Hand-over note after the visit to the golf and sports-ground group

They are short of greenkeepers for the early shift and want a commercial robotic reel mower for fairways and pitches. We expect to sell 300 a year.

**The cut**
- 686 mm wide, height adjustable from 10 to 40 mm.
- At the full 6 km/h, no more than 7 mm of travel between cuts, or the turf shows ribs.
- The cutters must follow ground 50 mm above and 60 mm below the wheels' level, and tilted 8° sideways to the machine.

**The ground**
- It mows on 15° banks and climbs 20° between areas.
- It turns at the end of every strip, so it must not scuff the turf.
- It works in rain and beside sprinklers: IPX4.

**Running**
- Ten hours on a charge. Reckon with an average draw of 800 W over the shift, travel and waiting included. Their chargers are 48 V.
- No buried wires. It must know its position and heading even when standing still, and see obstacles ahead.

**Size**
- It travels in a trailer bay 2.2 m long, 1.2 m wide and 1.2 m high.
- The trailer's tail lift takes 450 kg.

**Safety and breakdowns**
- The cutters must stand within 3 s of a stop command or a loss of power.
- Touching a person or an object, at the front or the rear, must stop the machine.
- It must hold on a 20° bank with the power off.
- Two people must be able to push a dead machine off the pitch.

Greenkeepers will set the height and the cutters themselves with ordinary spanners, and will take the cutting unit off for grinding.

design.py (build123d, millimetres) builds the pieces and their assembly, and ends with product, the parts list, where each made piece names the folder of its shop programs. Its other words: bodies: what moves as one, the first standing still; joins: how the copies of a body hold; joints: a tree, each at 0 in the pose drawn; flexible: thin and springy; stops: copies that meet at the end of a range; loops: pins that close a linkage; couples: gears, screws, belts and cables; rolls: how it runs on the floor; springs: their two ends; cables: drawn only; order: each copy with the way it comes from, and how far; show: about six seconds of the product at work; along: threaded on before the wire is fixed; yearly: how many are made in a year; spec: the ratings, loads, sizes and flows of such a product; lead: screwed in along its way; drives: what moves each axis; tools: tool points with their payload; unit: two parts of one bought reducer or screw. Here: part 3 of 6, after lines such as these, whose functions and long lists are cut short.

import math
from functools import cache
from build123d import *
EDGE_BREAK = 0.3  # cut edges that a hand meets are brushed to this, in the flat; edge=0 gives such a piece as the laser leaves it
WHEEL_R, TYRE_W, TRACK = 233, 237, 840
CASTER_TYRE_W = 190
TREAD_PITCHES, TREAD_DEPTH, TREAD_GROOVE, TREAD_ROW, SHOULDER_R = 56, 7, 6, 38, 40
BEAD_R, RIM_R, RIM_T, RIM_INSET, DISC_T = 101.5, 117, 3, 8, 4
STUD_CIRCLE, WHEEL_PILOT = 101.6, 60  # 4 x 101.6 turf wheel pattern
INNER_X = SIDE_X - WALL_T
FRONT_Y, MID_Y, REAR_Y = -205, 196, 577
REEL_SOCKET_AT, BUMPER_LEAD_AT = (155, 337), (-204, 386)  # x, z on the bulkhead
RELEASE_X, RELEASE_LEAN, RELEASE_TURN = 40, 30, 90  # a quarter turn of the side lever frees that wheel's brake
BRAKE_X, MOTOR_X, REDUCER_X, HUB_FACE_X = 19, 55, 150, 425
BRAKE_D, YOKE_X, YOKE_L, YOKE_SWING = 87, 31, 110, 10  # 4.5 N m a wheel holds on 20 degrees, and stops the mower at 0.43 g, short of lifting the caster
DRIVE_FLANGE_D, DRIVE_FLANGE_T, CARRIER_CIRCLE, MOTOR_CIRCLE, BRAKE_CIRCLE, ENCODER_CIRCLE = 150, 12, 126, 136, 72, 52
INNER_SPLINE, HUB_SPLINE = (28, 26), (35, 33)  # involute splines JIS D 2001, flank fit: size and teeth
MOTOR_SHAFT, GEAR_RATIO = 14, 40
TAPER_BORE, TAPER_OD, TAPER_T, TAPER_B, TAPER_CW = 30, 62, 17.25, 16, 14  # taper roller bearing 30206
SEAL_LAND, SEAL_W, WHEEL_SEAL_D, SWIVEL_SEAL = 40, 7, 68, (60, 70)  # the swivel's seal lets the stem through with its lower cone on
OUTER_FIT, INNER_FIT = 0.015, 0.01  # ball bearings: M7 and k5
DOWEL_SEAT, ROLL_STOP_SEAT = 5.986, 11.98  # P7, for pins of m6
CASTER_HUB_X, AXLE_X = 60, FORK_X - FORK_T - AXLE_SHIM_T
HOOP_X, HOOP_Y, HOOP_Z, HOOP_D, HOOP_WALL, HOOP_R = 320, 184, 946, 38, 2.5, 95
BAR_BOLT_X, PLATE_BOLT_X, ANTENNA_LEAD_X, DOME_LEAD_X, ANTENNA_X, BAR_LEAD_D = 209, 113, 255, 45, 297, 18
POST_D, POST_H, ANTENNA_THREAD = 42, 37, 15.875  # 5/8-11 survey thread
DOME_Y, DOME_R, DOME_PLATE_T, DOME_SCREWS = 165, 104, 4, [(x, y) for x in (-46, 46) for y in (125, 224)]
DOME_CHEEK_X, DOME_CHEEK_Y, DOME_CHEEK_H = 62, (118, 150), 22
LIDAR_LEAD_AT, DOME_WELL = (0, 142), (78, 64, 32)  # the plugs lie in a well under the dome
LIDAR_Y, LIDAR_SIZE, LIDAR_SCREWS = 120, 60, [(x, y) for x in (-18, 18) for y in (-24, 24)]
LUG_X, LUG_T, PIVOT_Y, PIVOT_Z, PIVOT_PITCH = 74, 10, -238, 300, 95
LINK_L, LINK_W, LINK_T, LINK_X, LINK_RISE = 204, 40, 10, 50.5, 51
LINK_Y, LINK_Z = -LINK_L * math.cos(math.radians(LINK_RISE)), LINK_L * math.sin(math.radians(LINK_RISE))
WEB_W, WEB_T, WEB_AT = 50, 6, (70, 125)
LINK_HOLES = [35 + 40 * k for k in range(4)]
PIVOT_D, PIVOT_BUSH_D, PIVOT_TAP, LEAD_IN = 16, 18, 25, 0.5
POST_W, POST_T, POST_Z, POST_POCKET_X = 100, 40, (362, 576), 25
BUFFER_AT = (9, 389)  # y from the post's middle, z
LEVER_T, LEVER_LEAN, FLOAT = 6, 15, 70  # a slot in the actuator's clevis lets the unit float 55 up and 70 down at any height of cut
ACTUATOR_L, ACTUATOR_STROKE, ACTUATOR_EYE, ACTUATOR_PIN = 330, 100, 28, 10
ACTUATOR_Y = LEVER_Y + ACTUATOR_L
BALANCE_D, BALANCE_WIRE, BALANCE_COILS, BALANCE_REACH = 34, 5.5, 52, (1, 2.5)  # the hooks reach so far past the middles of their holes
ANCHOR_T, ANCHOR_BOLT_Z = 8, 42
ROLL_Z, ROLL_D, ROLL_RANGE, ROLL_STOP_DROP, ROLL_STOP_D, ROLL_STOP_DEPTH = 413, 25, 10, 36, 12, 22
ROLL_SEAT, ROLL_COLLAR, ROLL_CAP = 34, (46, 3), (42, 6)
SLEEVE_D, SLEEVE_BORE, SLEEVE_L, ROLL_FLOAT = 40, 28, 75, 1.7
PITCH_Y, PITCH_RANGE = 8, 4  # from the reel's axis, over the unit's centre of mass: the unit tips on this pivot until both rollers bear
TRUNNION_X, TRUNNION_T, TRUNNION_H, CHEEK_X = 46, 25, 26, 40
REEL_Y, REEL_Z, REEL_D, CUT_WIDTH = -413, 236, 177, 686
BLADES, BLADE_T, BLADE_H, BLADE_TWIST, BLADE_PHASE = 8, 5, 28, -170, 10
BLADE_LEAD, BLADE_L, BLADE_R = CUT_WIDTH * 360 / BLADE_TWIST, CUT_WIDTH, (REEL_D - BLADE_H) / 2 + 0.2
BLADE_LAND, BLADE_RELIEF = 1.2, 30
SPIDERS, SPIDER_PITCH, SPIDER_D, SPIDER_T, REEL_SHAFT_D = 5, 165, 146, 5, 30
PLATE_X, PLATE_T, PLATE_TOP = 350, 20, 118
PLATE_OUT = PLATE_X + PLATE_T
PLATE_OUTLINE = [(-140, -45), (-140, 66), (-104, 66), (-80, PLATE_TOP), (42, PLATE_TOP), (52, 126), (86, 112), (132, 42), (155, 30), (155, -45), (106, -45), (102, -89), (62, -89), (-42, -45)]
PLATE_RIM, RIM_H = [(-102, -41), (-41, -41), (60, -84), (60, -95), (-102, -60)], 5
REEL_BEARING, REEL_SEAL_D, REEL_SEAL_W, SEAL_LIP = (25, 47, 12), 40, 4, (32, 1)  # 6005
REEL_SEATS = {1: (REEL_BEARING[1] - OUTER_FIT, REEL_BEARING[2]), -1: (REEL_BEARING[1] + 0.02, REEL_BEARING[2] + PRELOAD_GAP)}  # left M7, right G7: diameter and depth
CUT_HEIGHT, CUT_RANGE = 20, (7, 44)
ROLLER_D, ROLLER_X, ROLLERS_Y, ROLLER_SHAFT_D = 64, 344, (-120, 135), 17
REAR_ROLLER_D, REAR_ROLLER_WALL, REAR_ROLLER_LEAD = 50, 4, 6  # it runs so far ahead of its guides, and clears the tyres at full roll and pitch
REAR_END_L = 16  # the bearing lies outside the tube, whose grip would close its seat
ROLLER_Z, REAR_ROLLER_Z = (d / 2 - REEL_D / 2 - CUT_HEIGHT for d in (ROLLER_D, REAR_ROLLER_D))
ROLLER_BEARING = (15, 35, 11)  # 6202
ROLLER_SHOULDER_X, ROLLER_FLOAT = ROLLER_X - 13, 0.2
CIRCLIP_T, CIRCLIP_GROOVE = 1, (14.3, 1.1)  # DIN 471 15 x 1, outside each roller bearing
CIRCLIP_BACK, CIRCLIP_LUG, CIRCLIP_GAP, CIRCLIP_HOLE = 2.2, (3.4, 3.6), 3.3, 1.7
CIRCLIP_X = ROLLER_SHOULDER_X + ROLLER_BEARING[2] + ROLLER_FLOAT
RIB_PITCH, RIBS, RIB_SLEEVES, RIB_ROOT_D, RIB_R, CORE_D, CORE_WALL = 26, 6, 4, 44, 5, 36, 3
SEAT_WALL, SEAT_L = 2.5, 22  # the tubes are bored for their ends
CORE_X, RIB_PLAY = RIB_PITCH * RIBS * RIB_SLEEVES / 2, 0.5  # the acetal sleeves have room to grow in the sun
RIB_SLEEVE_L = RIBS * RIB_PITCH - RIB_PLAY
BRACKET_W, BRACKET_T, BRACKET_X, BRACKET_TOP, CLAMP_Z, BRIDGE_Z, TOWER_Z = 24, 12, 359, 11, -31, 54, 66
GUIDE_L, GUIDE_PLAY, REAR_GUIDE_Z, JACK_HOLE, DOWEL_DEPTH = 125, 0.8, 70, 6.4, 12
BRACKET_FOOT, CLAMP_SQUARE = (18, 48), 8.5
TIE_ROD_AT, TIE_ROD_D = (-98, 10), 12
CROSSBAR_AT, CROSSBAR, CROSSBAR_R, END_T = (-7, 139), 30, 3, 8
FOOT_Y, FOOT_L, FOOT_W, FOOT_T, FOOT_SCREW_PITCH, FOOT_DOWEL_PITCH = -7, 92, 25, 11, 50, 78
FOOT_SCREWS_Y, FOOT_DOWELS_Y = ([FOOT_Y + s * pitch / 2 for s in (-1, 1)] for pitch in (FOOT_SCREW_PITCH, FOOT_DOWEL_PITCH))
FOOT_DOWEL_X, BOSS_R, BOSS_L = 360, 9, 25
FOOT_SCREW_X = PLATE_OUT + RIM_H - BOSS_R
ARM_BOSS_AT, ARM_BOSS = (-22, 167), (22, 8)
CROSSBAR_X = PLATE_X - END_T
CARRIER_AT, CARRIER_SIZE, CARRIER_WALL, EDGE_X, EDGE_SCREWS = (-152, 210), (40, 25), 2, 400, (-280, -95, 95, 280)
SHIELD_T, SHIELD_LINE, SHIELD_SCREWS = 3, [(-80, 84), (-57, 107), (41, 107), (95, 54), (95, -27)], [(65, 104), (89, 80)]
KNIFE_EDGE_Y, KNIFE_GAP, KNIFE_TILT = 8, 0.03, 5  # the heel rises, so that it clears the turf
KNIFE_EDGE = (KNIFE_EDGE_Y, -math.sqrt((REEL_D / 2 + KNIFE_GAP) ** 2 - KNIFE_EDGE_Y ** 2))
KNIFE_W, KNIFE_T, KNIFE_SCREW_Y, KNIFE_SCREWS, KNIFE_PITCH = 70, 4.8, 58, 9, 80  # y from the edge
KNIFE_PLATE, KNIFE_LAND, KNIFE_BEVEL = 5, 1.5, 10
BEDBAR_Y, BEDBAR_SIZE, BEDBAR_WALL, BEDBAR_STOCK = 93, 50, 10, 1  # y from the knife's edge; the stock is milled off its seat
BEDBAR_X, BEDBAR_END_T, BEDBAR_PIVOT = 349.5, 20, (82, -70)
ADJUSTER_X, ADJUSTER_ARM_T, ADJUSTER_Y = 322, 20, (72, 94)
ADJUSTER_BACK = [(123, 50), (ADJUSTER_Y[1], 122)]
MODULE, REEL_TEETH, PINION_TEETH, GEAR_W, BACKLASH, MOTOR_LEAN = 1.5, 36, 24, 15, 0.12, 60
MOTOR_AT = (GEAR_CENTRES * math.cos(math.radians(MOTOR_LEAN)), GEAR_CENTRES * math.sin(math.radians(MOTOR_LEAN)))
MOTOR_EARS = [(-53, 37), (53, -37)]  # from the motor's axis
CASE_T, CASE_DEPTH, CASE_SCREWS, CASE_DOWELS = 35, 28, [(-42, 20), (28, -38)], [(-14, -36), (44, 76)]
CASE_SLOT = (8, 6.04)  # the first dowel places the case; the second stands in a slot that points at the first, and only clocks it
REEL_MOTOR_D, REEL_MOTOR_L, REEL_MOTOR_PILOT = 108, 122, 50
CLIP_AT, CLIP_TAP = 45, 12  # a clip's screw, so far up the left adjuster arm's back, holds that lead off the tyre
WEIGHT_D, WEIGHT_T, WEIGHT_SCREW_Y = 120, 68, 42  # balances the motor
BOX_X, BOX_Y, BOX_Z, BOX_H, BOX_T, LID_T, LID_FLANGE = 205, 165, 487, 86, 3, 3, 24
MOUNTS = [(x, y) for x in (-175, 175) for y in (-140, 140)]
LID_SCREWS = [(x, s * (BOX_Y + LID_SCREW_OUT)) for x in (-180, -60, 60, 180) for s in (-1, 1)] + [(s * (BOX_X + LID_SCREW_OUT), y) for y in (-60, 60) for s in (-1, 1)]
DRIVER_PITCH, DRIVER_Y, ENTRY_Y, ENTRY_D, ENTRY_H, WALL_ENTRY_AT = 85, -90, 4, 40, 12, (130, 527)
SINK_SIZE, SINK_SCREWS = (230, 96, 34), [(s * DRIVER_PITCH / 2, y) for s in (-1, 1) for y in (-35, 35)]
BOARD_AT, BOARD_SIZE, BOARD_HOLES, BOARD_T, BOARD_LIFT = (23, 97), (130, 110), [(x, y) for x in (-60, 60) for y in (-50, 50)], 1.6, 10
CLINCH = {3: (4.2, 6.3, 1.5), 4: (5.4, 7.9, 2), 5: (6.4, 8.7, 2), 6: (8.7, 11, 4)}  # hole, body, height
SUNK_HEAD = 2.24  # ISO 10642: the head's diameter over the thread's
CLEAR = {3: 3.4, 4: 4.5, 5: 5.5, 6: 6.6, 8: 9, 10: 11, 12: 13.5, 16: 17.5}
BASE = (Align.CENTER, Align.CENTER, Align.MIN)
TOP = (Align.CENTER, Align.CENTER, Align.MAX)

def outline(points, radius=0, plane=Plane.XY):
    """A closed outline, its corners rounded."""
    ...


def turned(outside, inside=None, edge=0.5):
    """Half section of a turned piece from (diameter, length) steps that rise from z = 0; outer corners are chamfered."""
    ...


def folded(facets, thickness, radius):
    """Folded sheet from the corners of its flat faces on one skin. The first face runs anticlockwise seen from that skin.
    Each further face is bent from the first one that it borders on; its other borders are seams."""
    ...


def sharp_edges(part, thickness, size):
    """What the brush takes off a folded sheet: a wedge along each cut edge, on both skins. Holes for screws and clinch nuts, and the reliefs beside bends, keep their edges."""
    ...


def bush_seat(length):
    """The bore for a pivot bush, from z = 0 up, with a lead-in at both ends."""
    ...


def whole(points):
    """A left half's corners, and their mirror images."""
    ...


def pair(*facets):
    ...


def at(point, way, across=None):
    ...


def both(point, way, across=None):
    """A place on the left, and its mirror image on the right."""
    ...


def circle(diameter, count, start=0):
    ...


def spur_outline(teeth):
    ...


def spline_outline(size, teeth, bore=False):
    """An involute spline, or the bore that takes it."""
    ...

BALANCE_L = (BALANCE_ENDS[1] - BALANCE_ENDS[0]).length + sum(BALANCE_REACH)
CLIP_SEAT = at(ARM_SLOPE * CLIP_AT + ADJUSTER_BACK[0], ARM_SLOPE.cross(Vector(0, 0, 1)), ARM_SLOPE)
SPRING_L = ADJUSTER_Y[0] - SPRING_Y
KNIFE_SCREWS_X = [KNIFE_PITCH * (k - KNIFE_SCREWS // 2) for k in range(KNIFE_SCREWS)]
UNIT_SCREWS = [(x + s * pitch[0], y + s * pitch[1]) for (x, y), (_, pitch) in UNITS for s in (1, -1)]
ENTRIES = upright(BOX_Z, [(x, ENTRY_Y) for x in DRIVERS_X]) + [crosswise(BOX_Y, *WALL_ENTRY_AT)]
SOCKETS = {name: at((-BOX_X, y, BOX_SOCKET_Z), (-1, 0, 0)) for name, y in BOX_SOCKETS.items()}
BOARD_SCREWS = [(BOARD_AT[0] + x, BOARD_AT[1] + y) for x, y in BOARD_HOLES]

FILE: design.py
def make_dome_plate():
    t, (front, rear) = DOME_PLATE_T, DOME_CHEEK_Y
    side = DOME_CHEEK_X - 2 * t
    with BuildPart() as plate:
        extrude(outline([(x, y) for x, y, _ in whole([(42, 86, 0), (side, front - 4, 0), (side, HOOP_Y - 22, 0), (128, HOOP_Y - 22, 0), (128, HOOP_Y + 22, 0), (60, 240, 0)])], 5), t)
        with BuildSketch(Plane.XZ.offset(-front)):  # a cheek is folded down on each side of the lidar
            with Locations((side, -t)):
                Circle(2 * t)
                Circle(t, mode=Mode.SUBTRACT)
                Rectangle(2 * t, 2 * t, align=(Align.MIN, Align.MIN), mode=Mode.INTERSECT)
            with Locations((DOME_CHEEK_X, -t)):
                Rectangle(t, DOME_CHEEK_H - 2 * t, align=(Align.MAX, Align.MAX))
            mirror(about=Plane.YZ)
        extrude(amount=front - rear)
        with Locations((-PLATE_BOLT_X, HOOP_Y), (PLATE_BOLT_X, HOOP_Y)):
            Hole(CLEAR[8] / 2)
        with Locations((DOME_LEAD_X, HOOP_Y)):
            Hole(BAR_LEAD_D / 2)
        with Locations(LIDAR_LEAD_AT):
            Hole(16 / 2)
        with Locations(*DOME_SCREWS):
            Hole(CLEAR[6] / 2)
        with Locations(*[(x, LIDAR_Y + y) for x, y in LIDAR_SCREWS]):
            Hole(CLEAR[4] / 2)
    return plate.part


@cache
def make_antenna_post():
    with BuildPart() as post:
        revolve(turned([(POST_D, POST_H), (12.5, 4), (ANTENNA_THREAD, 12)], [(8, 20), (0, POST_H - 4)]), Axis.Z)
    return post.part


# Electronics box

def make_electronics_box():
    """A tray with a flange all round for the gasket; its corners are welded shut, and the flange's mitres dressed flat."""
    x, y, h, reach = BOX_X, BOX_Y, BOX_H - BOX_T, LID_FLANGE
    corners = [(1, 1), (1, -1), (-1, -1), (-1, 1)]
    ring = lambda out, z: [(u * (x + out), v * (y + out), z) for u, v in corners]
    band = lambda a, b: [[a[k - 1], a[k], b[k], b[k - 1]] for k in range(4)]
    with BuildPart() as box:
        add(folded([ring(0, 0), *band(ring(0, 0), ring(0, h)), *band(ring(0, h), ring(reach, h))], BOX_T, 3))
        for points, d in ((MOUNTS, CLEAR[6]), (UNIT_SCREWS, CLINCH[4][0]), (BOARD_SCREWS, CLINCH[3][0]), ([(u, DRIVER_Y + v) for u, v in SINK_SCREWS], CLEAR[4]), ([(*p, h) for p in LID_SCREWS], CLINCH[4][0])):
            with Locations(*points):
                Hole(d / 2, 4)
        for places, d in ((ENTRIES, ENTRY_D), (SOCKETS.values(), 12)):
            with Locations(*[Pos(0, 0, -BOX_Z) * place for place in places]):
                Hole(d / 2 + 0.2, 4)
    return box.part


def make_electronics_lid():
    with BuildPart() as lid:
        with BuildSketch():
            RectangleRounded(2 * (BOX_X + LID_FLANGE), 2 * (BOX_Y + LID_FLANGE), 6)
        extrude(amount=-LID_T)
        with Locations(*LID_SCREWS):
            Hole(CLEAR[4] / 2)
    return lid.part


def make_controller_board():
    with BuildPart() as board:
        Box(*BOARD_SIZE, BOARD_T, align=BASE)
        with Locations(*BOARD_HOLES):
            Hole(3.2 / 2)
    return board.part


# Lift

def link(holes=()):
    with BuildPart() as bar:
        with BuildSketch():
            SlotCenterPoint((LINK_L / 2, 0), (0, 0), LINK_W)
        extrude(amount=LINK_T / 2, both=True)
        Hole(22.2 / 2)
        with Locations((LINK_L, 0, -LINK_T / 2)):
            add(bush_seat(LINK_T), mode=Mode.SUBTRACT)
        for x in holes:
            with Locations((x, 0)):
                Hole(10 / 2)
    return bar.part


@cache
def make_lift_link():
    return link()


@cache
def make_lower_link():
    return link(LINK_HOLES)


@cache
def make_link_web():
    with BuildPart() as web:
        Box(WEB_W, 2 * LINK_X, WEB_T)
    return web.part


def make_link_bar():
    half = LUG_X - 0.5
    with BuildPart() as bar:
        revolve(turned([(22, half - LINK_X), (30, 2 * LINK_X), (22, half - LINK_X)], [(12, PIVOT_TAP), (0, 2 * (half - PIVOT_TAP)), (12, PIVOT_TAP)]), Axis.Z)
    return bar.part


@cache
def make_link_boss():
    collar = LUG_X - 0.5 - LINK_X - LINK_T
    with BuildPart() as boss:
        revolve(turned([(22, LINK_T), (30, collar)], [(12, LINK_T + collar)]), Axis.Z)
    return boss.part


@cache
def make_lift_lever():
    with BuildPart() as lever:
        with BuildSketch():
            Circle(24)
            Polygon((-20, 0), (20, 0), (13, PIVOT_PITCH), (-13, PIVOT_PITCH), align=None)
            with Locations((0, PIVOT_PITCH)):
                Circle(13)
        extrude(amount=LEVER_T / 2, both=True)
        Hole(30.2 / 2)
        with Locations((0, PIVOT_PITCH)):
            Hole(ACTUATOR_PIN / 2 + 0.1)
    return lever.part


def make_balance_spring():
    outer, wire = BALANCE_D / 2, BALANCE_WIRE / 2
    r = outer - wire - 0.5
    with BuildPart() as spring:
        with Locations((0, 0, 2 * r)):
            Cylinder(outer, BALANCE_L - 4 * r, align=BASE)
            Hole(outer - BALANCE_WIRE - 1)
        for z, s in ((r + wire, 1), (BALANCE_L - r - wire, -1)):
            with BuildLine(Plane.XZ) as hook:
                Line((r, z + s * r), (r, z))
                CenterArc((0, z), r, 0, -200 * s)
            with BuildSketch(Plane((r, 0, z + s * r))):
                Circle(wire)
            sweep(path=hook.wire())
    return spring.part


def make_actuator_lug():
    reach = MID_Y - ANCHOR_T - ACTUATOR_Y
    with BuildPart() as lug:
        with BuildSketch():
            Circle(14)
            Polygon((0, -14), (reach, -28), (reach, 28), (0, 14), align=None)
        extrude(amount=LEVER_T / 2, both=True)
        Hole(10.2 / 2)
    return lug.part


def make_lug_base():
    with BuildPart() as base:
        with BuildSketch():
            RectangleRounded(50, 2 * ANCHOR_BOLT_Z + 32, 6)
        extrude(amount=ANCHOR_T)
        with Locations((0, -ANCHOR_BOLT_Z), (0, ANCHOR_BOLT_Z)):
            Hole(CLEAR[10] / 2)
    return base.part


def make_lift_post():
    with BuildPart() as post:
        with Locations((0, 0, POST_Z[0])):
            Box(POST_W, POST_T, POST_Z[1] - POST_Z[0], align=BASE)
        with Locations((-POST_POCKET_X, 0, POST_Z[1]), (POST_POCKET_X, 0, POST_Z[1])):
            Hole(12, 7)
        with Locations(*[p for k in (0, 1) for p in both((POST_W / 2, 0, PIVOT_Z + LINK_Z + k * PIVOT_PITCH), (1, 0, 0), (0, 1, 0))]):
            CounterSinkHole(PIVOT_D / 2, PIVOT_D / 2 + LEAD_IN, counter_sink_angle=90)
        with Locations(*both((POST_W / 2, *BUFFER_AT), (1, 0, 0))):
            Hole(8 / 2, 14)
        with Locations(at((0, -POST_T / 2, ROLL_Z), (0, -1, 0))):
            CounterBoreHole(CLEAR[16] / 2, ROLL_D / 2, ROLL_SEAT + 1)
            CounterSinkHole(CLEAR[16] / 2, ROLL_D / 2 + LEAD_IN, counter_sink_angle=90)
        with Locations(at((0, -POST_T / 2, ROLL_Z - ROLL_STOP_DROP), (0, -1, 0))):
            Hole(ROLL_STOP_SEAT / 2, ROLL_STOP_DEPTH)  # the stop is shut in between this floor and the crossbar
    return post.part


def make_roll_pin():  # pressed into the post, and drawn up by its nut on the bench; the unit comes off at the cap
    steps = [(16, 24 + POST_T - ROLL_SEAT), (ROLL_D + 0.05, ROLL_SEAT), ROLL_COLLAR, (ROLL_D - 0.04, SLEEVE_L + 2 * ROLL_FLOAT)]
    with BuildPart() as pin:
        revolve(turned(steps, [(0, sum(length for _, length in steps) - 20), (8, 20)]), Axis.Z)
    return pin.part


def make_roll_cap():
    with BuildPart() as cap:
        Cylinder(ROLL_CAP[0] / 2, ROLL_CAP[1], align=TOP)
        CounterSinkHole(CLEAR[8] / 2, SUNK_HEAD * 8 / 2, counter_sink_angle=90)
    return cap.part


def make_roll_sleeve():
    with BuildPart() as sleeve:
        revolve(turned([(SLEEVE_D, SLEEVE_L)], [(SLEEVE_BORE, SLEEVE_L)]), Axis.Z)
        with Locations(at((0, SLEEVE_D / 2, SLEEVE_L / 2), (0, 1, 0))):
            Hole(6 / 2, 10)
    return sleeve.part


@cache
def make_roll_cheek():
    low, swing = REEL_Z + CROSSBAR_AT[1] - CROSSBAR / 2 - ROLL_Z, ROLL_STOP_DROP * math.sin(math.radians(ROLL_RANGE))
    with BuildPart() as cheek:
        with BuildSketch():
            add(outline([(-CHEEK_X, low), (CHEEK_X, low), (CHEEK_X, -TRUNNION_H / 2), (-CHEEK_X, -TRUNNION_H / 2)], 2))
            Circle(SLEEVE_D / 2, mode=Mode.SUBTRACT)
            with Locations((0, low)):
                RectangleRounded(2 * swing + ROLL_STOP_D, 2 * (1.5 - low - ROLL_STOP_DROP) + ROLL_STOP_D, 2, mode=Mode.SUBTRACT)  # meets the roll stop
        extrude(amount=END_T)
    return cheek.part


@cache
def make_trunnion():
    with BuildPart() as block:
        with BuildSketch():
            Rectangle(TRUNNION_X, TRUNNION_H, align=(Align.MIN, Align.CENTER))
            Circle(SLEEVE_D / 2, mode=Mode.SUBTRACT)
        extrude(amount=TRUNNION_T / 2, both=True)
        with Locations(at((TRUNNION_X, 0, 0), (1, 0, 0))):
            Hole(12 / 2, 23.5)
    return block.part


@cache
def make_pitch_lug():
    """About the pivot; it stands on the crossbar."""
    y, foot = CROSSBAR_AT[0] - PITCH_Y, REEL_Z + CROSSBAR_AT[1] + CROSSBAR / 2 - ROLL_Z
    with BuildPart() as lug:
        extrude(outline([(y - CROSSBAR / 2, foot), (y + CROSSBAR / 2 + 4, foot), (15, -10), (15, 15), (-14, 15), (y - CROSSBAR / 2, -6)], 3), LUG_T)
        add(bush_seat(LUG_T), mode=Mode.SUBTRACT)
    return lug.part


# Frame of the cutting unit

def make_crossbar():
    with BuildPart() as bar:
        with BuildSketch(Plane.YZ):
            RectangleRounded(CROSSBAR, CROSSBAR, CROSSBAR_R)
        extrude(amount=CROSSBAR_X, both=True)
        with Locations(*both((ADJUSTER_X, 0, 0), (0, 1, 0))):
            Hole(10.5 / 2)
    return bar.part


def make_bumper_carrier():
    with BuildPart() as bar:
        with BuildSketch(Plane.YZ):
            RectangleRounded(*CARRIER_SIZE, 4)
            RectangleRounded(CARRIER_SIZE[0] - 2 * CARRIER_WALL, CARRIER_SIZE[1] - 2 * CARRIER_WALL, 2, mode=Mode.SUBTRACT)
        extrude(amount=CROSSBAR_X, both=True)
        with Locations(*[at((x, CARRIER_SIZE[0] / 2, 0), (0, 1, 0)) for x in EDGE_SCREWS]):
            CounterBoreHole(CLEAR[5] / 2, 10 / 2, CARRIER_SIZE[0] / 2)  # the screws' heads pass the rear wall
        with Locations(at((BUMPER_LEAD_AT[0], 0, 0), (0, 1, 0))):
            Hole(CLEAR[12] / 2)
    return bar.part


@cache
def make_bumper_arm():
    tip, z, foot = CARRIER_AT[0] - CARRIER_SIZE[0] / 2, CARRIER_AT[1], PLATE_TOP + 2
    with BuildPart() as arm:
        extrude(outline([(-45, foot), (36, foot), (36, foot + 12), (14, foot + 16), (12, 172), (-12, 188), (tip, z + 16), (tip, z - 16), (-110, z - 22), (-45, 152)], 3), END_T)
        with Locations(ARM_BOSS_AT):
            Hole(CLEAR[10] / 2)
    return arm.part


@cache
def make_arm_boss():  # an eye for the sling that lifts the unit off
    with BuildPart() as boss:
        Cylinder(ARM_BOSS[0] / 2, ARM_BOSS[1], align=BASE)
        Hole(CLEAR[10] / 2)
    return boss.part


@cache
def make_frame_foot():
    """On its sole, which is milled in one plane with the other foot's once the frame is welded; the arm lies at x = 0."""
    with BuildPart() as foot:
        Box(FOOT_W, FOOT_L, FOOT_T, align=(Align.MIN, Align.CENTER, Align.MIN))
        for x, pitch, d in ((FOOT_SCREW_X, FOOT_SCREW_PITCH, CLEAR[8]), (FOOT_DOWEL_X, FOOT_DOWEL_PITCH, 6)):
            with Locations((x - PLATE_X, -pitch / 2), (x - PLATE_X, pitch / 2)):
                Hole(d / 2)
    return foot.part


def plate_rim(hand):
    with BuildSketch() as rim:
        add(outline([(hand * y, z) for y, z in PLATE_OUTLINE], 6))
        add(outline([(hand * y, z) for y, z in PLATE_RIM]), mode=Mode.INTERSECT)
    return rim.sketch

def side_plate(hand):
    """Drawn with its outer face on z = 0; the right plate is the left one's mirror image, but for the bearing seat and the holes for motor, gear case and counterweight."""
    spot = lambda points: [(hand * y, z) for y, z in points]
    on_top = lambda x, ys: [at((hand * y, PLATE_TOP, x - PLATE_OUT), (0, 1, 0)) for y in ys]
    ears, (seat_d, seat_depth) = [(MOTOR_AT[0] + y, MOTOR_AT[1] + z) for y, z in MOTOR_EARS], REEL_SEATS[hand]
    with BuildPart() as plate:
        extrude(outline(spot(PLATE_OUTLINE), 6), -PLATE_T)
        extrude(plate_rim(hand), RIM_H)
        with Locations(*on_top(FOOT_SCREW_X, FOOT_SCREWS_Y)):
            Cylinder(BOSS_R, BOSS_L, align=TOP)
            Hole(8 / 2, BOSS_L - 2)
        with Locations(*on_top(FOOT_DOWEL_X, FOOT_DOWELS_Y)):
            Hole(DOWEL_SEAT / 2, DOWEL_DEPTH)
        with BuildSketch():
            for y, top in zip(ROLLERS_Y, (BRIDGE_Z, REAR_GUIDE_Z)):
                with Locations((hand * y, top)):
                    RectangleRounded(BRACKET_W + GUIDE_PLAY, GUIDE_L, 4.5, align=(Align.CENTER, Align.MAX))
        extrude(amount=BRACKET_X - PLATE_OUT, mode=Mode.SUBTRACT)
        with BuildSketch():
            with Locations(*spot([(y, CLAMP_Z) for y in ROLLERS_Y])):
                Rectangle(CLAMP_SQUARE, CLAMP_SQUARE)  # holds the clamp bolt's square neck
        extrude(amount=-PLATE_T, mode=Mode.SUBTRACT)
        CounterBoreHole(SEAL_LIP[0] / 2, REEL_SEAL_D / 2, PLATE_T - SEAL_LIP[1])
        CounterSinkHole(seat_d / 2, seat_d / 2 + LEAD_IN, seat_depth, 90)
        with Locations(*spot([BEDBAR_PIVOT])):
            CounterSinkHole(PIVOT_BUSH_D / 2, PIVOT_BUSH_D / 2 + LEAD_IN, counter_sink_angle=90)
        holes = [([TIE_ROD_AT], CLEAR[6]), (SHIELD_SCREWS, CLEAR[5])]
        holes += [(ears, 8), (CASE_SCREWS, 6)] if hand > 0 else [([(-WEIGHT_SCREW_Y, 0), (WEIGHT_SCREW_Y, 0)], 8)]
        for points, d in holes:
            with Locations(*spot(points)):
                Hole(d / 2)
        if hand > 0:
            with Locations(*CASE_DOWELS):
                Hole(DOWEL_SEAT / 2, DOWEL_DEPTH)
        with Locations(at((hand * ROLLERS_Y[0], TOWER_Z, BRACKET_X + BRACKET_T / 2 - PLATE_OUT), (0, 1, 0))):
            Hole(JACK_HOLE / 2, TOWER_Z - BRIDGE_Z + 1)
    return plate.part


def make_left_side_plate():
    return side_plate(1)


def make_right_side_plate():
    return side_plate(-1)


def make_grass_shield(edge=EDGE_BREAK):
    (lip, front, rear, knee, foot), x, inset = SHIELD_LINE, PLATE_X, CROSSBAR_X - 3
    slope = (Vector(0, *knee) - (0, *rear)).normalized()
    out = Vector(1, 0, 0).cross(slope)
    roof = whole([(inset, *front), (inset, *rear)])
    back = whole([(x - SHIELD_T, *rear), (x - SHIELD_T, *knee)])
    ear = [Vector(x - SHIELD_T, *rear) + slope * u + out * v for u, v in ((8, 0), (64, 0), (64, 24), (8, 24))]
    skirt_x = ADJUSTER_X - ADJUSTER_ARM_T / 2 - 3
    with BuildPart() as shield:
        add(folded([roof, whole([(inset, *lip), (inset, *front)]), back, whole([(skirt_x, *knee), (skirt_x, *foot)]), *pair(ear)], SHIELD_T, 3))
        with Locations(*[p for y, z in SHIELD_SCREWS for p in both((x, y, z), (1, 0, 0))]):
            Hole(CLEAR[5] / 2, SHIELD_T)
        if edge:
            add(sharp_edges(shield.part, SHIELD_T, edge), mode=Mode.SUBTRACT)
    return shield.part


def make_tie_rod():
    with BuildPart() as rod:
        Cylinder(TIE_ROD_D / 2, 2 * PLATE_X)
        with Locations(at((0, 0, PLATE_X), (0, 0, 1)), at((0, 0, -PLATE_X), (0, 0, -1))):
            Hole(6 / 2, 14)
    return rod.part


def make_counterweight():
    with BuildPart() as weight:
        revolve(turned([(104, RIM_H + 1), (WEIGHT_D, WEIGHT_T - RIM_H - 1)], [(48, 14), (0, WEIGHT_T - 14)], 1.5), Axis.Z)
        with Locations((-WEIGHT_SCREW_Y, 0, WEIGHT_T), (WEIGHT_SCREW_Y, 0, WEIGHT_T)):
            CounterBoreHole(CLEAR[8] / 2, 7.5, 8)
    return weight.part


# Reel and its drive

def make_reel_shaft():
    bore, _, width = REEL_BEARING
    journal = (bore + INNER_FIT, width - 0.5)
    steps = [journal, (REEL_SHAFT_D, 2 * (PLATE_OUT - width)), journal, (19.98, GEAR_W + 3)]
    length = sum(step for _, step in steps)
    with BuildPart() as shaft:
        revolve(turned(steps, [(8, 18), (0, length - 36), (8, 18)]), Axis.Z)
        with BuildSketch(Plane((0, 10 - 3.5, length - 9), x_dir=(0, 0, 1), z_dir=(0, 1, 0))):
            SlotOverall(14, 6)  # DIN 6885 A
        extrude(amount=6, mode=Mode.SUBTRACT)
    return shaft.part


@cache
def make_reel_spider():
    with BuildPart() as spider:
        with BuildSketch():
            Circle(SPIDER_D / 2)
            Circle(REEL_SHAFT_D / 2 + 0.1, mode=Mode.SUBTRACT)
            with PolarLocations(BLADE_R - BLADE_H / 2, BLADES):
                Rectangle(BLADE_H, BLADE_T + 2, align=(Align.MIN, Align.CENTER), mode=Mode.SUBTRACT)
            with PolarLocations(35, 4, 180 / BLADES):
                Circle(8 / 2, mode=Mode.SUBTRACT)
        extrude(amount=SPIDER_T / 2, both=True)
    return spider.part


@cache
def make_reel_blade():
    """About the reel's axis, z; its middle lies on x, and it cuts toward y. The tip is ground true in the finished reel, and relieved to a narrow land."""
    tip, heel = BLADE_H / 2, (BLADE_T - BLADE_LAND) * math.tan(math.radians(BLADE_RELIEF))
    land = REEL_D / 2 - BLADE_R
    with BuildPart() as blade:
        with BuildLine():
            add(Edge.make_helix(-BLADE_LEAD, CUT_WIDTH + 4, BLADE_R, (0, 0, -CUT_WIDTH / 2 - 2), lefthand=True).rotate(Axis.Z, -180 * (CUT_WIDTH + 4) / BLADE_LEAD))
            path = edge()
        with BuildSketch(Plane(path @ 0, x_dir=((path @ 0).X, (path @ 0).Y, 0), z_dir=path % 0)):
            Polygon((-tip, -BLADE_T / 2), (land - heel, -BLADE_T / 2), (land - 0.01, BLADE_T / 2 - BLADE_LAND), (land - 0.03, BLADE_T / 2), (-tip, BLADE_T / 2), align=None)
        sweep(is_frenet=True)
        Box(2 * REEL_D, 2 * REEL_D, BLADE_L, mode=Mode.INTERSECT)
    return blade.part


def make_reel_gear():
    with BuildPart() as gear:
        revolve(turned([(30, 3), (MODULE * (REEL_TEETH + 2), GEAR_W)], [(20, GEAR_W + 3)], 0.3), Axis.Z)
        with BuildSketch(Plane.XY.offset(3)):
            Circle(MODULE * REEL_TEETH)
            add(spur_outline(REEL_TEETH), mode=Mode.SUBTRACT)
        extrude(amount=GEAR_W, mode=Mode.SUBTRACT)
        Box(6, 10 + 2.8, 60, align=(Align.CENTER, Align.MIN, Align.CENTER), mode=Mode.SUBTRACT)
    return gear.part


def make_motor_pinion():
    with BuildPart() as pinion:
        revolve(turned([(MODULE * (PINION_TEETH + 2), GEAR_W), (30, 11)], [(14, GEAR_W + 11)], 0.3), Axis.Z)
        with BuildSketch():
            Circle(MODULE * PINION_TEETH)
            add(spur_outline(PINION_TEETH), mode=Mode.SUBTRACT)
        extrude(amount=GEAR_W, mode=Mode.SUBTRACT)
        Box(5, 7 + 2.3, 60, align=(Align.CENTER, Align.MIN, Align.CENTER), mode=Mode.SUBTRACT)
        with Locations(at((0, -15, GEAR_W + 5.5), (0, -1, 0))):
            Hole(5 / 2, 10)
    return pinion.part


def dowel_slot():
    (y0, z0), (y1, z1) = CASE_DOWELS
    with BuildSketch() as slot:
        with Locations((y1, z1)):
            SlotOverall(*CASE_SLOT, rotation=math.degrees(math.atan2(z1 - z0, y1 - y0)))
    return slot.sketch


def make_gear_case():  # packed with grease, and set on liquid gasket
    ears = [(MOTOR_AT[0] + y, MOTOR_AT[1] + z) for y, z in MOTOR_EARS]
    with BuildPart() as case:
        with BuildSketch():
            Circle(46)
            with Locations(MOTOR_AT):
                Circle(52)
                with Locations(Rot(0, 0, math.degrees(math.atan2(MOTOR_EARS[0][1], MOTOR_EARS[0][0])))):
                    SlotCenterToCenter(2 * math.hypot(*MOTOR_EARS[0]), 20)
            with Locations(*CASE_SCREWS):
                Circle(9)
            fillet(vertices().filter_by(lambda v: corner_of(faces()[0], v)), 7)
        extrude(amount=CASE_T)
        with BuildSketch():
            Circle(31)
            with Locations(MOTOR_AT):
                Circle(27)
        extrude(amount=CASE_DEPTH, mode=Mode.SUBTRACT)
        with Locations(MOTOR_AT):
            Hole(REEL_MOTOR_PILOT / 2)
        with Locations(*ears):
            Hole(CLEAR[8] / 2)
        with Locations(*[(*p, CASE_T) for p in CASE_SCREWS]):
            CounterBoreHole(CLEAR[6] / 2, 5.5, 7)
        with Locations(at(CASE_DOWELS[0], (0, 0, -1))):
            Hole(6 / 2, DOWEL_DEPTH)
        extrude(dowel_slot(), DOWEL_DEPTH, mode=Mode.SUBTRACT)
    return case.part


def corner_of(face, vertex):
    """Whether an outline has a kink at this vertex."""
    a, b = [e.tangent_at(0 if (e @ 0 - Vector(vertex)).length < 1e-4 else 1) for e in face.edges() if any((Vector(v) - Vector(vertex)).length < 1e-4 for v in e.vertices())]
    return a.cross(b).length > 0.01


# Bedbar and knife

def by_knife(y, z):
    """From the knife's edge, along its top and square to it, to y and z from the reel's axis."""
    return tuple(Vector(KNIFE_EDGE) + Vector(y, z).rotate(Axis.Z, KNIFE_TILT))[:2]


def make_bedbar():
    """An angle about its heel; the flat leg points to y, and carries the knife on a milled seat."""
    size, wall, high, leg = BEDBAR_SIZE, BEDBAR_WALL, BEDBAR_SIZE - BEDBAR_STOCK, BEDBAR_WALL - BEDBAR_STOCK
    with BuildPart() as bar:
        extrude(outline([(0, 0), (size, 0), (size, leg), (wall, leg), (wall, high), (0, high)], plane=Plane.YZ), BEDBAR_X - BEDBAR_END_T, both=True)
        with Locations(*[(x, BEDBAR_Y - KNIFE_SCREW_Y) for x in KNIFE_SCREWS_X]):
            Hole(6 / 2)
    return bar.part


@cache
def make_bedbar_end():
    front, rear, clear, leg, top = BEDBAR_Y - BEDBAR_SIZE, BEDBAR_Y, 0.5, BEDBAR_WALL - BEDBAR_STOCK, BEDBAR_SIZE - BEDBAR_STOCK
    with BuildPart() as end:
        extrude(outline([by_knife(*p) for p in ((front, clear), (rear, clear), (rear, top), (rear - 8, top), (rear - 8, top - 5), (front + 7, leg), (front, leg))]), BEDBAR_END_T)
        with Locations(BEDBAR_PIVOT):
            Hole(12 / 2)
    return end.part


def make_bedknife():
    """About its edge, which stays sharp; the heel's edges are broken."""
    run = (KNIFE_T - KNIFE_LAND) / math.tan(math.radians(KNIFE_BEVEL))
    with BuildPart() as knife:
        extrude(outline([(0, 0), (0, -KNIFE_LAND), (run, -KNIFE_T), (KNIFE_W - EDGE_BREAK, -KNIFE_T), (KNIFE_W, EDGE_BREAK - KNIFE_T), (KNIFE_W, -EDGE_BREAK), (KNIFE_W - EDGE_BREAK, 0)], plane=Plane.YZ), CUT_WIDTH / 2 + 2, both=True)
        with Locations(*[at((x, KNIFE_SCREW_Y, -KNIFE_T), (0, 0, -1)) for x in KNIFE_SCREWS_X]):
            CounterSinkHole(CLEAR[6] / 2, SUNK_HEAD * 6 / 2, counter_sink_angle=90)
    return knife.part


@cache
def make_adjuster_arm():
    (front, rear), top, back = ADJUSTER_Y, BEDBAR_SIZE - BEDBAR_STOCK, BEDBAR_Y
    seat = [by_knife(*p) for p in ((back - 7, top), (back, top), (back, top - 19), (back + 4, top - 19))]
    points = [*seat, (121, -20), *ADJUSTER_BACK, (rear, 153), (front, 153), (front, 122), (102, 55), (98, 0), (94, -20)]
    with BuildPart() as arm:
        extrude(outline(points), ADJUSTER_ARM_T / 2, both=True)
        with Locations(at((front, CROSSBAR_AT[1], 0), (1, 0, 0))):
            Hole(12 / 2)
        with Locations(CLIP_SEAT):
            Hole(5 / 2, CLIP_TAP)  # for the lead's clip
    return arm.part


@cache
def make_adjuster_spring():
    with BuildPart() as spring:
        Cylinder(10, SPRING_L, align=BASE)
        Hole(7)
    return spring.part


# Rollers

def roller_bracket(shaft, reach, drop, *tapped_at):
    """Its foot ends so far behind the middle of its guide, and so far below the shaft."""
    half, z, toe = BRACKET_W / 2, shaft[1], -BRACKET_FOOT[0]
    down, up = CUT_RANGE[1] - CUT_HEIGHT, CUT_HEIGHT - CUT_RANGE[0]
    heel = [(reach, z - drop), (reach, z + 17), (half, z + 17)] if reach > half else [(half, z - drop)]
    with BuildPart() as bracket:
        with BuildSketch():
            add(outline([(-half, BRACKET_TOP), (-half, z + 17), (toe, z + 11), (toe, z - drop), *heel, (half, BRACKET_TOP)], 2))
            with Locations((0, CLAMP_Z + (down - up) / 2)):
                SlotCenterToCenter(down + up - 1, CLEAR[8], rotation=90, mode=Mode.SUBTRACT)
        extrude(amount=BRACKET_T / 2, both=True)
        with Locations(shaft):
            Hole(ROLLER_BEARING[0] / 2 + 0.05)
        with Locations(*tapped_at):
            Hole(6 / 2, 18)
    return bracket.part


@cache
def make_roller_bracket():  # tapped for the shaft's bolt and the jack screw, and at the heel for a scraper
    return roller_bracket((0, ROLLER_Z), BRACKET_FOOT[1], 16, at((-BRACKET_FOOT[0], ROLLER_Z, 0), (-1, 0, 0)), at((0, BRACKET_TOP, 0), (0, 1, 0)), at((BRACKET_FOOT[1], ROLLER_Z, 0), (1, 0, 0)))


@cache
def make_rear_bracket():  # without a heel, which would meet the tyre; tapped from behind for the shaft's bolt
    return roller_bracket((-REAR_ROLLER_LEAD, REAR_ROLLER_Z), BRACKET_W / 2, 12, at((BRACKET_W / 2, REAR_ROLLER_Z, 0), (1, 0, 0)))


@cache
def make_roller_shaft():
    shoulder, end, seat = ROLLER_SHOULDER_X, BRACKET_X + BRACKET_T + 1, ROLLER_BEARING[0] + INNER_FIT
    journal = [(seat, end - CIRCLIP_X - CIRCLIP_GROOVE[1]), CIRCLIP_GROOVE, (seat, CIRCLIP_X - shoulder)]
    with BuildPart() as shaft:
        revolve(turned([*journal, (ROLLER_SHAFT_D, 2 * shoulder), *journal[::-1]]), Axis.Z)
    return shaft.part


def make_roller_circlip():
    r, (lug_w, lug_h) = CIRCLIP_GROOVE[0] / 2, CIRCLIP_LUG
    lugs = [s * (CIRCLIP_GAP + lug_w) / 2 for s in (-1, 1)]
    with BuildPart() as circlip:
        with BuildSketch() as flat:
            with Locations((0, 0.2 * CIRCLIP_BACK)):
                Circle(r + 0.8 * CIRCLIP_BACK)  # the ring thins toward its lugs
            with Locations(*[(x, -0.6 * r) for x in lugs]):
                Rectangle(lug_w, r + lug_h, align=(Align.CENTER, Align.MAX))
            Circle(r + lug_h, mode=Mode.INTERSECT)
            Circle(r, mode=Mode.SUBTRACT)
            Rectangle(CIRCLIP_GAP, r + 2 * lug_h, align=(Align.CENTER, Align.MAX), mode=Mode.SUBTRACT)
            fillet(flat.vertices(), 0.3)
            with Locations(*[(x, -math.sqrt((r + lug_h - CIRCLIP_HOLE) ** 2 - x ** 2)) for x in lugs]):
                Circle(CIRCLIP_HOLE / 2, mode=Mode.SUBTRACT)
        extrude(amount=CIRCLIP_T)
    return circlip.part


def roller_tube(d, wall, length):
    seat = (d - 2 * SEAT_WALL, SEAT_L + 1)
    with BuildPart() as tube:
        revolve(turned([(d, length)], [seat, (d - 2 * wall, length - 2 * seat[1]), seat]), Axis.Z)
    return tube.part


def make_roller_core():
    return roller_tube(CORE_D, CORE_WALL, 2 * CORE_X)


@cache
def make_rib_sleeve():
    root, tip = RIB_ROOT_D / 2, ROLLER_D / 2
    ribs = [(r, k * RIB_PITCH + z - RIB_PLAY / 2) for k in range(RIBS) for r, z in ((root, 5), (tip, 8), (tip, 18), (root, 21))]
    with BuildPart() as sleeve:
        with BuildSketch(Plane.XZ) as section:
            Polygon((CORE_D / 2 + 0.1, 0), (root, 0), *ribs, (root, RIB_SLEEVE_L), (CORE_D / 2 + 0.1, RIB_SLEEVE_L), align=None)
            fillet(section.vertices().filter_by(lambda v: 1 < v.Y < RIB_SLEEVE_L - 1), RIB_R)
        revolve(axis=Axis.Z)
    return sleeve.part


@cache
def make_front_roller_end():
    length = ROLLER_X - CORE_X
    with BuildPart() as end:
        revolve(turned([(CORE_D - 2 * SEAT_WALL + 0.06, SEAT_L), (ROLLER_D, length)], [(23, length + 9), (ROLLER_BEARING[1] - OUTER_FIT, 13)], 1), Axis.Z)
    return end.part


def make_rear_roller_tube():
    return roller_tube(REAR_ROLLER_D, REAR_ROLLER_WALL, 2 * (ROLLER_X - REAR_END_L))


@cache
def make_rear_roller_end():
    with BuildPart() as end:
        revolve(turned([(REAR_ROLLER_D - 2 * SEAT_WALL + 0.06, SEAT_L), (REAR_ROLLER_D, REAR_END_L)], [(29, SEAT_L + REAR_END_L - 13), (ROLLER_BEARING[1] - OUTER_FIT, 13)], 1), Axis.Z)
    return end.part


# Bought units

def tyre(width):
    """Turf tyre about z: five ring grooves, and a zigzag groove across at each pitch."""
    half, bead, r = width / 2, width / 2 - RIM_INSET - RIM_T, WHEEL_R
    row, mirrored = TREAD_ROW * (half - SHOULDER_R) / (TYRE_W / 2 - SHOULDER_R), lambda points: [*points, *[(x, -z) for x, z in points[::-1]]]
    zigzag = [(-half - 1, 22), *[(row * (k + u), v) for k in range(-2, 2) for u, v in ((0, 4), (0.3, -4), (0.7, -4))], (2 * row, 4), (half + 1, -16)]
    with BuildPart() as groove:
        extrude(outline([*[(v - TREAD_GROOVE / 2, u) for u, v in zigzag], *[(v + TREAD_GROOVE / 2, u) for u, v in zigzag[::-1]]], plane=Plane.YZ.offset(r - 45)), 50)
        extrude(outline(mirrored([(r - TREAD_DEPTH + 1, half - 30), (r - 26, half - 10), (r - 40, half + 2), (r + 6, half + 2)]), plane=Plane.XZ), 30, both=True, mode=Mode.INTERSECT)
    with BuildPart() as casing:
        with BuildSketch(Plane.XZ):
            with BuildLine():
                Polyline((BEAD_R, 0), (BEAD_R, bead), (RIM_R, bead))
                ThreePointArc((RIM_R, bead), (140, half - 3), (r - 1.2 * SHOULDER_R, half))
                ThreePointArc((r - 1.2 * SHOULDER_R, half), (r - 0.36 * SHOULDER_R, half - 0.3 * SHOULDER_R), (r, half - SHOULDER_R))
                Line((r, half - SHOULDER_R), (r, 0))
                mirror(about=Plane.XZ)
            make_face()
            with Locations(*[(r, k * row) for k in range(-2, 3)]):
                Rectangle(2 * TREAD_DEPTH, TREAD_GROOVE, mode=Mode.SUBTRACT)
            add(outline(mirrored([(BEAD_R - 1, bead - 14), (150, half - 14), (r - 42, half - 22), (r - 16, half - 50)])), mode=Mode.SUBTRACT)
        revolve(axis=Axis.Z)
        with PolarLocations(0, TREAD_PITCHES, 180 / TREAD_PITCHES):
            add(groove.part, mode=Mode.SUBTRACT)
    return casing.part


@cache
def make_drive_tyre():
    return tyre(TYRE_W)


def make_caster_tyre():
    return tyre(CASTER_TYRE_W)


def rim_section(width):
    edge, t = width / 2 - RIM_INSET, RIM_T
    outer = [(BEAD_R - 25, 0.3 * edge), (BEAD_R - 11, 0.42 * edge), (BEAD_R - 11, 0.68 * edge), (BEAD_R, 0.76 * edge), (BEAD_R, edge - t), (RIM_R, edge - t)]
    inner = [(RIM_R, edge), (BEAD_R + 2, edge), (BEAD_R - t, edge - 5), *[(r - t, z + 1.5) for r, z in outer[3::-1]]]
    return outline([*outer, *inner, *[(r, -z) for r, z in inner[::-1]], *[(r, -z) for r, z in outer[::-1]]], plane=Plane.XZ)


@cache
def make_drive_rim():
    with BuildPart() as rim:
        revolve(rim_section(TYRE_W), Axis.Z)
        with Locations((0, 0, HUB_FACE_X - TRACK / 2)):
            Cylinder(BEAD_R - 26, DISC_T, align=BASE)
        Hole(WHEEL_PILOT / 2)
        with Locations(*circle(STUD_CIRCLE, 4, 45)):
            Hole(CLEAR[12] / 2)
    return rim.part


def make_caster_rim():
    with BuildPart() as rim:
        revolve(rim_section(CASTER_TYRE_W), Axis.Z)
        Cylinder(BEAD_R - 26, DISC_T)
        Cylinder(30, 2 * CASTER_HUB_X)
        with Locations(at((0, 0, CASTER_HUB_X), (0, 0, 1)), at((0, 0, -CASTER_HUB_X), (0, 0, -1))):
            CounterBoreHole(23, (52 - OUTER_FIT) / 2, 15)
    return rim.part


@cache
def make_taper_cup():
    with BuildPart() as cup:
        revolve(outline([(24.7, 0), (TAPER_OD / 2 - 1, 0), (TAPER_OD / 2, 1), (TAPER_OD / 2, TAPER_CW), (28.2, TAPER_CW)], plane=Plane.XZ), Axis.Z)
    return cup.part


@cache
def make_taper_cone():
    bore, low = TAPER_BORE / 2, TAPER_T - TAPER_B
    with BuildPart() as cone:  # with its rollers and cage
        revolve(outline([(bore, low), (19, low), (24.98, low), (28.16, TAPER_CW), (22, TAPER_CW + 1), (22, TAPER_T), (bore + 1, TAPER_T), (bore, TAPER_T - 1)], plane=Plane.XZ), Axis.Z)
    return cone.part


@cache
def make_ring(bore, outside, width):
    with BuildPart() as ring:
        Cylinder(outside / 2, width, align=BASE)
        Hole(bore / 2)
    return ring.part


def ball_row(bore, outside, width, play=0):
    with BuildSketch(Plane.XZ) as row:
        with Locations(((bore + outside) / 4, width / 2)):
            Circle(0.14 * (outside - bore) + play)
    return row.sketch


@cache
def make_inner_ring(bore, outside, width):
    with BuildPart() as ring:  # with its balls
        add(make_ring(bore, bore + 0.32 * (outside - bore), width))
        revolve(ball_row(bore, outside, width), Axis.Z)
    return ring.part


@cache
def make_outer_ring(bore, outside, width):
    with BuildPart() as ring:  # with its seals
        add(make_ring(bore + 0.32 * (outside - bore) + 0.1, outside, width))
        with Locations((0, 0, width / 2)):
            Cylinder((outside - 0.32 * (outside - bore)) / 2, width - 2, mode=Mode.SUBTRACT)
        revolve(ball_row(bore, outside, width, 0.03), Axis.Z, mode=Mode.SUBTRACT)
    return ring.part


@cache
def make_shaft_seal(bore, outside, width=SEAL_W):
    r, big = bore / 2, outside / 2
    with BuildPart() as seal:
        revolve(outline([(r + 1.5, 0), (big - 0.5, 0), (big, 0.7), (big, width), (big - 1.5, width), (big - 1.5, 2), (r + 2.2, 2), (r + 2.2, width - 0.4), (r + 1.4, width - 0.4), (r, 0.7 * width)], plane=Plane.XZ), Axis.Z)
    return seal.part


@cache
def make_flanged_bush(bore, outside, length, flange_d, flange_t):
    with BuildPart() as bush:
        Cylinder(flange_d / 2, flange_t, align=BASE)
        Cylinder(outside / 2, length - flange_t, align=TOP)
        Hole(bore / 2 + 0.02)
    return bush.part


@cache
def make_key(width, height, length):
    with BuildPart() as key:
        with BuildSketch():
            SlotOverall(length, width)
        extrude(amount=height)
    return key.part


@cache
def make_shaft_nut():
    with BuildPart() as nut:
        revolve(turned([(45, 7)], [(30, 7)]), Axis.Z)
        with PolarLocations(22.5, 4):
            Box(4, 5, 20, mode=Mode.SUBTRACT)
    return nut.part


@cache
def make_reducer_housing():
    length = INNER_X - REDUCER_X
    with BuildPart() as housing:
        revolve(turned([(DRIVE_FLANGE_D, 12), (118, length - 28), (DRIVE_FLANGE_D, 16), (TAPER_OD - 0.08, 3)], [(40, 2), (31, 42), (45.2, 47.7), (34, length - 88.7)], 1), Axis.Z)
        with Locations(*[(*p, length) for p in circle(CARRIER_CIRCLE, 6)]):
            Hole(10 / 2, 15)
        with Locations(*[at(p, (0, 0, -1)) for p in circle(MOTOR_CIRCLE, 4, 45)]):
            Hole(6 / 2, 12)
    return housing.part


def keyed_sleeve(outside, length, bore, key_w, key_top):
    with BuildPart() as sleeve:
        Cylinder(outside / 2, length, align=BASE)
        Hole(bore / 2)
        Box(key_w, key_top, length, align=(Align.CENTER, Align.MIN, Align.MIN), mode=Mode.SUBTRACT)
    return sleeve.part


@cache
def make_reducer_output():
    with BuildPart() as sleeve:
        Cylinder(45 / 2, 47, align=BASE)
        extrude(spline_outline(*INNER_SPLINE, bore=True), 47, mode=Mode.SUBTRACT)
    return sleeve.part


@cache
def make_reducer_input():
    return keyed_sleeve(30.8, 42, MOTOR_SHAFT, 5, 9.3)


@cache
def make_drive_motor():
    length = REDUCER_X - MOTOR_X
    with BuildPart() as motor:
        revolve(turned([(120, length - 10), (DRIVE_FLANGE_D, 10), (39.96, 2)], [(MOTOR_SHAFT + 0.1, 14), (87, length - 28), (MOTOR_SHAFT + 0.1, 16)], 0.5), Axis.Z)
        with Locations(*circle(MOTOR_CIRCLE, 4, 45)):
            Hole(CLEAR[6] / 2)
        with Locations(*[at(p, (0, 0, -1)) for p in circle(BRAKE_CIRCLE, 3, 90)]):
            Hole(4 / 2, 11)
        with Locations((-66, 0, 36)):
            Box(16, 44, 40)  # plug
    return motor.part


@cache
def make_drive_rotor():
    with BuildPart() as rotor:
        Cylinder(MOTOR_SHAFT / 2, REDUCER_X + 30 - 8, align=BASE)
        with Locations((0, 0, MOTOR_X + 14.2 - 8)):
            Cylinder(86 / 2, REDUCER_X - MOTOR_X - 28.4, align=BASE)
        with Locations((0, 6.5, MOTOR_X - 8 - 10), (0, 6.5, REDUCER_X - 8 + 18)):
            Box(5, 5, 18)
    return rotor.part


@cache
def make_brake_body():
    with BuildPart() as body:
        revolve(turned([(BRAKE_D, MOTOR_X - BRAKE_X)], [(31, MOTOR_X - BRAKE_X - 7.2), (62, 7.2)], 1), Axis.Z)
        with Locations(*[at((0, s * (BRAKE_D / 2 - 2), YOKE_X - BRAKE_X), (0, s, 0)) for s in (1, -1)]):
            Cylinder(4, 4.4, align=BASE)
            Cylinder(2.5, 9, align=BASE)  # pins of the release lever
        with Locations(*circle(BRAKE_CIRCLE, 3, 90)):
            Hole(CLEAR[4] / 2)
        with Locations(*[at(p, (0, 0, -1)) for p in circle(ENCODER_CIRCLE, 2)]):
            Hole(3 / 2, 8)
    return body.part


@cache
def make_brake_disc():
    with BuildPart() as disc:
        add(keyed_sleeve(30, 20, MOTOR_SHAFT, 5, 9.3))
        with Locations((0, 0, 13)):
            add(make_ring(30, 61, 7))
    return disc.part


@cache
def make_brake_lever():
    """A yoke about its pins, which lie along x; the handle points to y."""
    r = BRAKE_D / 2 + 2.5
    with BuildPart() as lever:
        with BuildSketch():
            SlotCenterPoint((0, -10), (0, 0), 2 * r + 6)
            SlotCenterPoint((0, -10), (0, 0), 2 * r, mode=Mode.SUBTRACT)
            with Locations((0, -6)):
                Rectangle(3 * r, 3 * r, align=(Align.CENTER, Align.MAX), mode=Mode.SUBTRACT)
        extrude(amount=6, both=True)
        with Locations(at((0, r + 1, 0), (0, 1, 0))):
            Cylinder(4, YOKE_L - r + 5, align=BASE)
        Cylinder(2.55, 3 * r, rotation=(0, 90, 0), mode=Mode.SUBTRACT)
    return lever.part


@cache
def make_release_base():
    with BuildPart() as base:
        revolve(turned([(12, 14), (10, RELEASE_X - 9.1), (16, 3), (10, 12.2), (16, 2)], edge=0.4).moved(Pos(0, 0, -14)), Axis.Z)
        extrude(hexagon(17), 4)
        with Locations(at((0, 0, RELEASE_X), (0, 1, 0))):
            Cylinder(1.5, 8, align=BASE)  # stop pin
    return base.part

@cache
def make_release_lever():
    with BuildPart() as lever:
        Cylinder(11, 12)
        with BuildSketch():
            SlotCenterPoint((0, 34), (0, 6), 13)
        extrude(amount=3, both=True)
        Hole(10.1 / 2)
        with BuildSketch():
            Polygon((0, -2.15), (12, 9.85), (-12, 9.85), align=None)
            Circle(8.5, mode=Mode.INTERSECT)
        extrude(amount=1.6, both=True, mode=Mode.SUBTRACT)
    return lever.part


@cache
def make_encoder_case():
    with BuildPart() as case:
        Cylinder(22, 13, align=BASE)
        with BuildSketch():
            SlotCenterToCenter(ENCODER_CIRCLE, 9)
        extrude(amount=3)
        with Locations(at((0, 0, 0), (0, 0, -1))):
            Hole(16, 11.5)
        with Locations(*circle(ENCODER_CIRCLE, 2)):
            Hole(CLEAR[3] / 2)
    return case.part


def make_actuator_housing():
    """About the rear pin, which lies along x; the rod points to z."""
    with BuildPart() as housing:
        with BuildSketch(Plane.XY.offset(18)):
            SlotCenterPoint((23, 0), (0, 0), 52)
        extrude(amount=45)
        with Locations((46, 0, 63)):
            Cylinder(22, 92, align=BASE)
        with Locations((0, 0, 63)):
            Cylinder(19, ACTUATOR_L - FLOAT - 63 - 24, align=BASE)
            Cylinder(ACTUATOR_EYE / 2 + 0.1, ACTUATOR_L, align=BASE, mode=Mode.SUBTRACT)
        Box(ACTUATOR_EYE, ACTUATOR_EYE, 18, align=BASE)
        Cylinder(ACTUATOR_EYE / 2, ACTUATOR_EYE, rotation=(0, 90, 0))
        Box(LEVER_T + 0.4, 40, 33, mode=Mode.SUBTRACT)
        Cylinder(ACTUATOR_PIN / 2 + 0.05, 40, rotation=(0, 90, 0), mode=Mode.SUBTRACT)
    return housing.part


def make_actuator_rod():
    with BuildPart() as rod:
        with Locations((0, 0, 63)):
            Cylinder(ACTUATOR_EYE / 2, ACTUATOR_L - 63 + 14, align=BASE)
        with Locations((0, 0, ACTUATOR_L)):
            Box(LEVER_T + 0.4, 40, 2 * (FLOAT + 34), mode=Mode.SUBTRACT)
        with BuildSketch(Plane.YZ):
            with Locations((0, ACTUATOR_L - FLOAT / 2)):
                SlotCenterToCenter(FLOAT, ACTUATOR_PIN + 0.1, rotation=90)
        extrude(amount=ACTUATOR_EYE, both=True, mode=Mode.SUBTRACT)
    return rod.part


def make_reel_motor():
    r, length = REEL_MOTOR_D / 2, REEL_MOTOR_L
    with BuildPart() as motor:
        Cylinder(r - 6, length, align=BASE)
        with BuildSketch(Plane.XY.offset(24)):
            for side in range(4):
                with Locations(Rot(0, 0, 90 * side + 10)):
                    with Locations(*[(0, 6 * k) for k in range(-4, 5)]):
                        Rectangle(r + 2, 2.4, align=(Align.MIN, Align.CENTER))
            Circle(r + 3, mode=Mode.INTERSECT)
        extrude(amount=70)
        with BuildSketch():
            Circle(r - 2)
            SlotCenterPoint((0, 0), MOTOR_EARS[0], 20)
        extrude(amount=10)
        with Locations((0, 0, length - 26)):
            Cylinder(r, 26, align=BASE)
            with PolarLocations(r, 4, 55):
                Cylinder(7, 22, mode=Mode.SUBTRACT, align=BASE)
            with PolarLocations(r - 2.5, 4, 55):
                Cylinder(4, 5, align=BASE)
            with PolarLocations(r - 3, 4, 55):
                Cylinder(5, 10, align=TOP)
        with Locations((0, 0, length)):
            Cylinder(13, 7, align=BASE)
        with Locations(at((0, r - 4, length - 18), (0, 1, 0)), at((r - 4, 0, length - 18), (1, 0, 0))):
            Cylinder(13, 14, align=BASE)  # capped socket on top, cable gland behind
        with Locations((0, 0, length + 7), at((0, r + 10, length - 18), (0, 1, 0))):
            Hole(9, 3)
        Cylinder(REEL_MOTOR_PILOT / 2 - 0.02, 3, align=TOP)
        with Locations(*MOTOR_EARS):
            Hole(CLEAR[8] / 2)
        with Locations((0, 0, -3)):
            Cylinder(9.05, length - 6, align=BASE, mode=Mode.SUBTRACT)
        with Locations((0, 0, 22)):
            Cylinder(30, 70, align=BASE, mode=Mode.SUBTRACT)
    return motor.part


def make_reel_rotor():
    with BuildPart() as rotor:
        revolve(turned([(13.98, GEAR_W + 11), (18, 28.2), (59, 69.6), (18, 18)], edge=0.3), Axis.Z)
        with Locations((0, 6.5, 13)):
            Box(5, 5, 20)
    return rotor.part
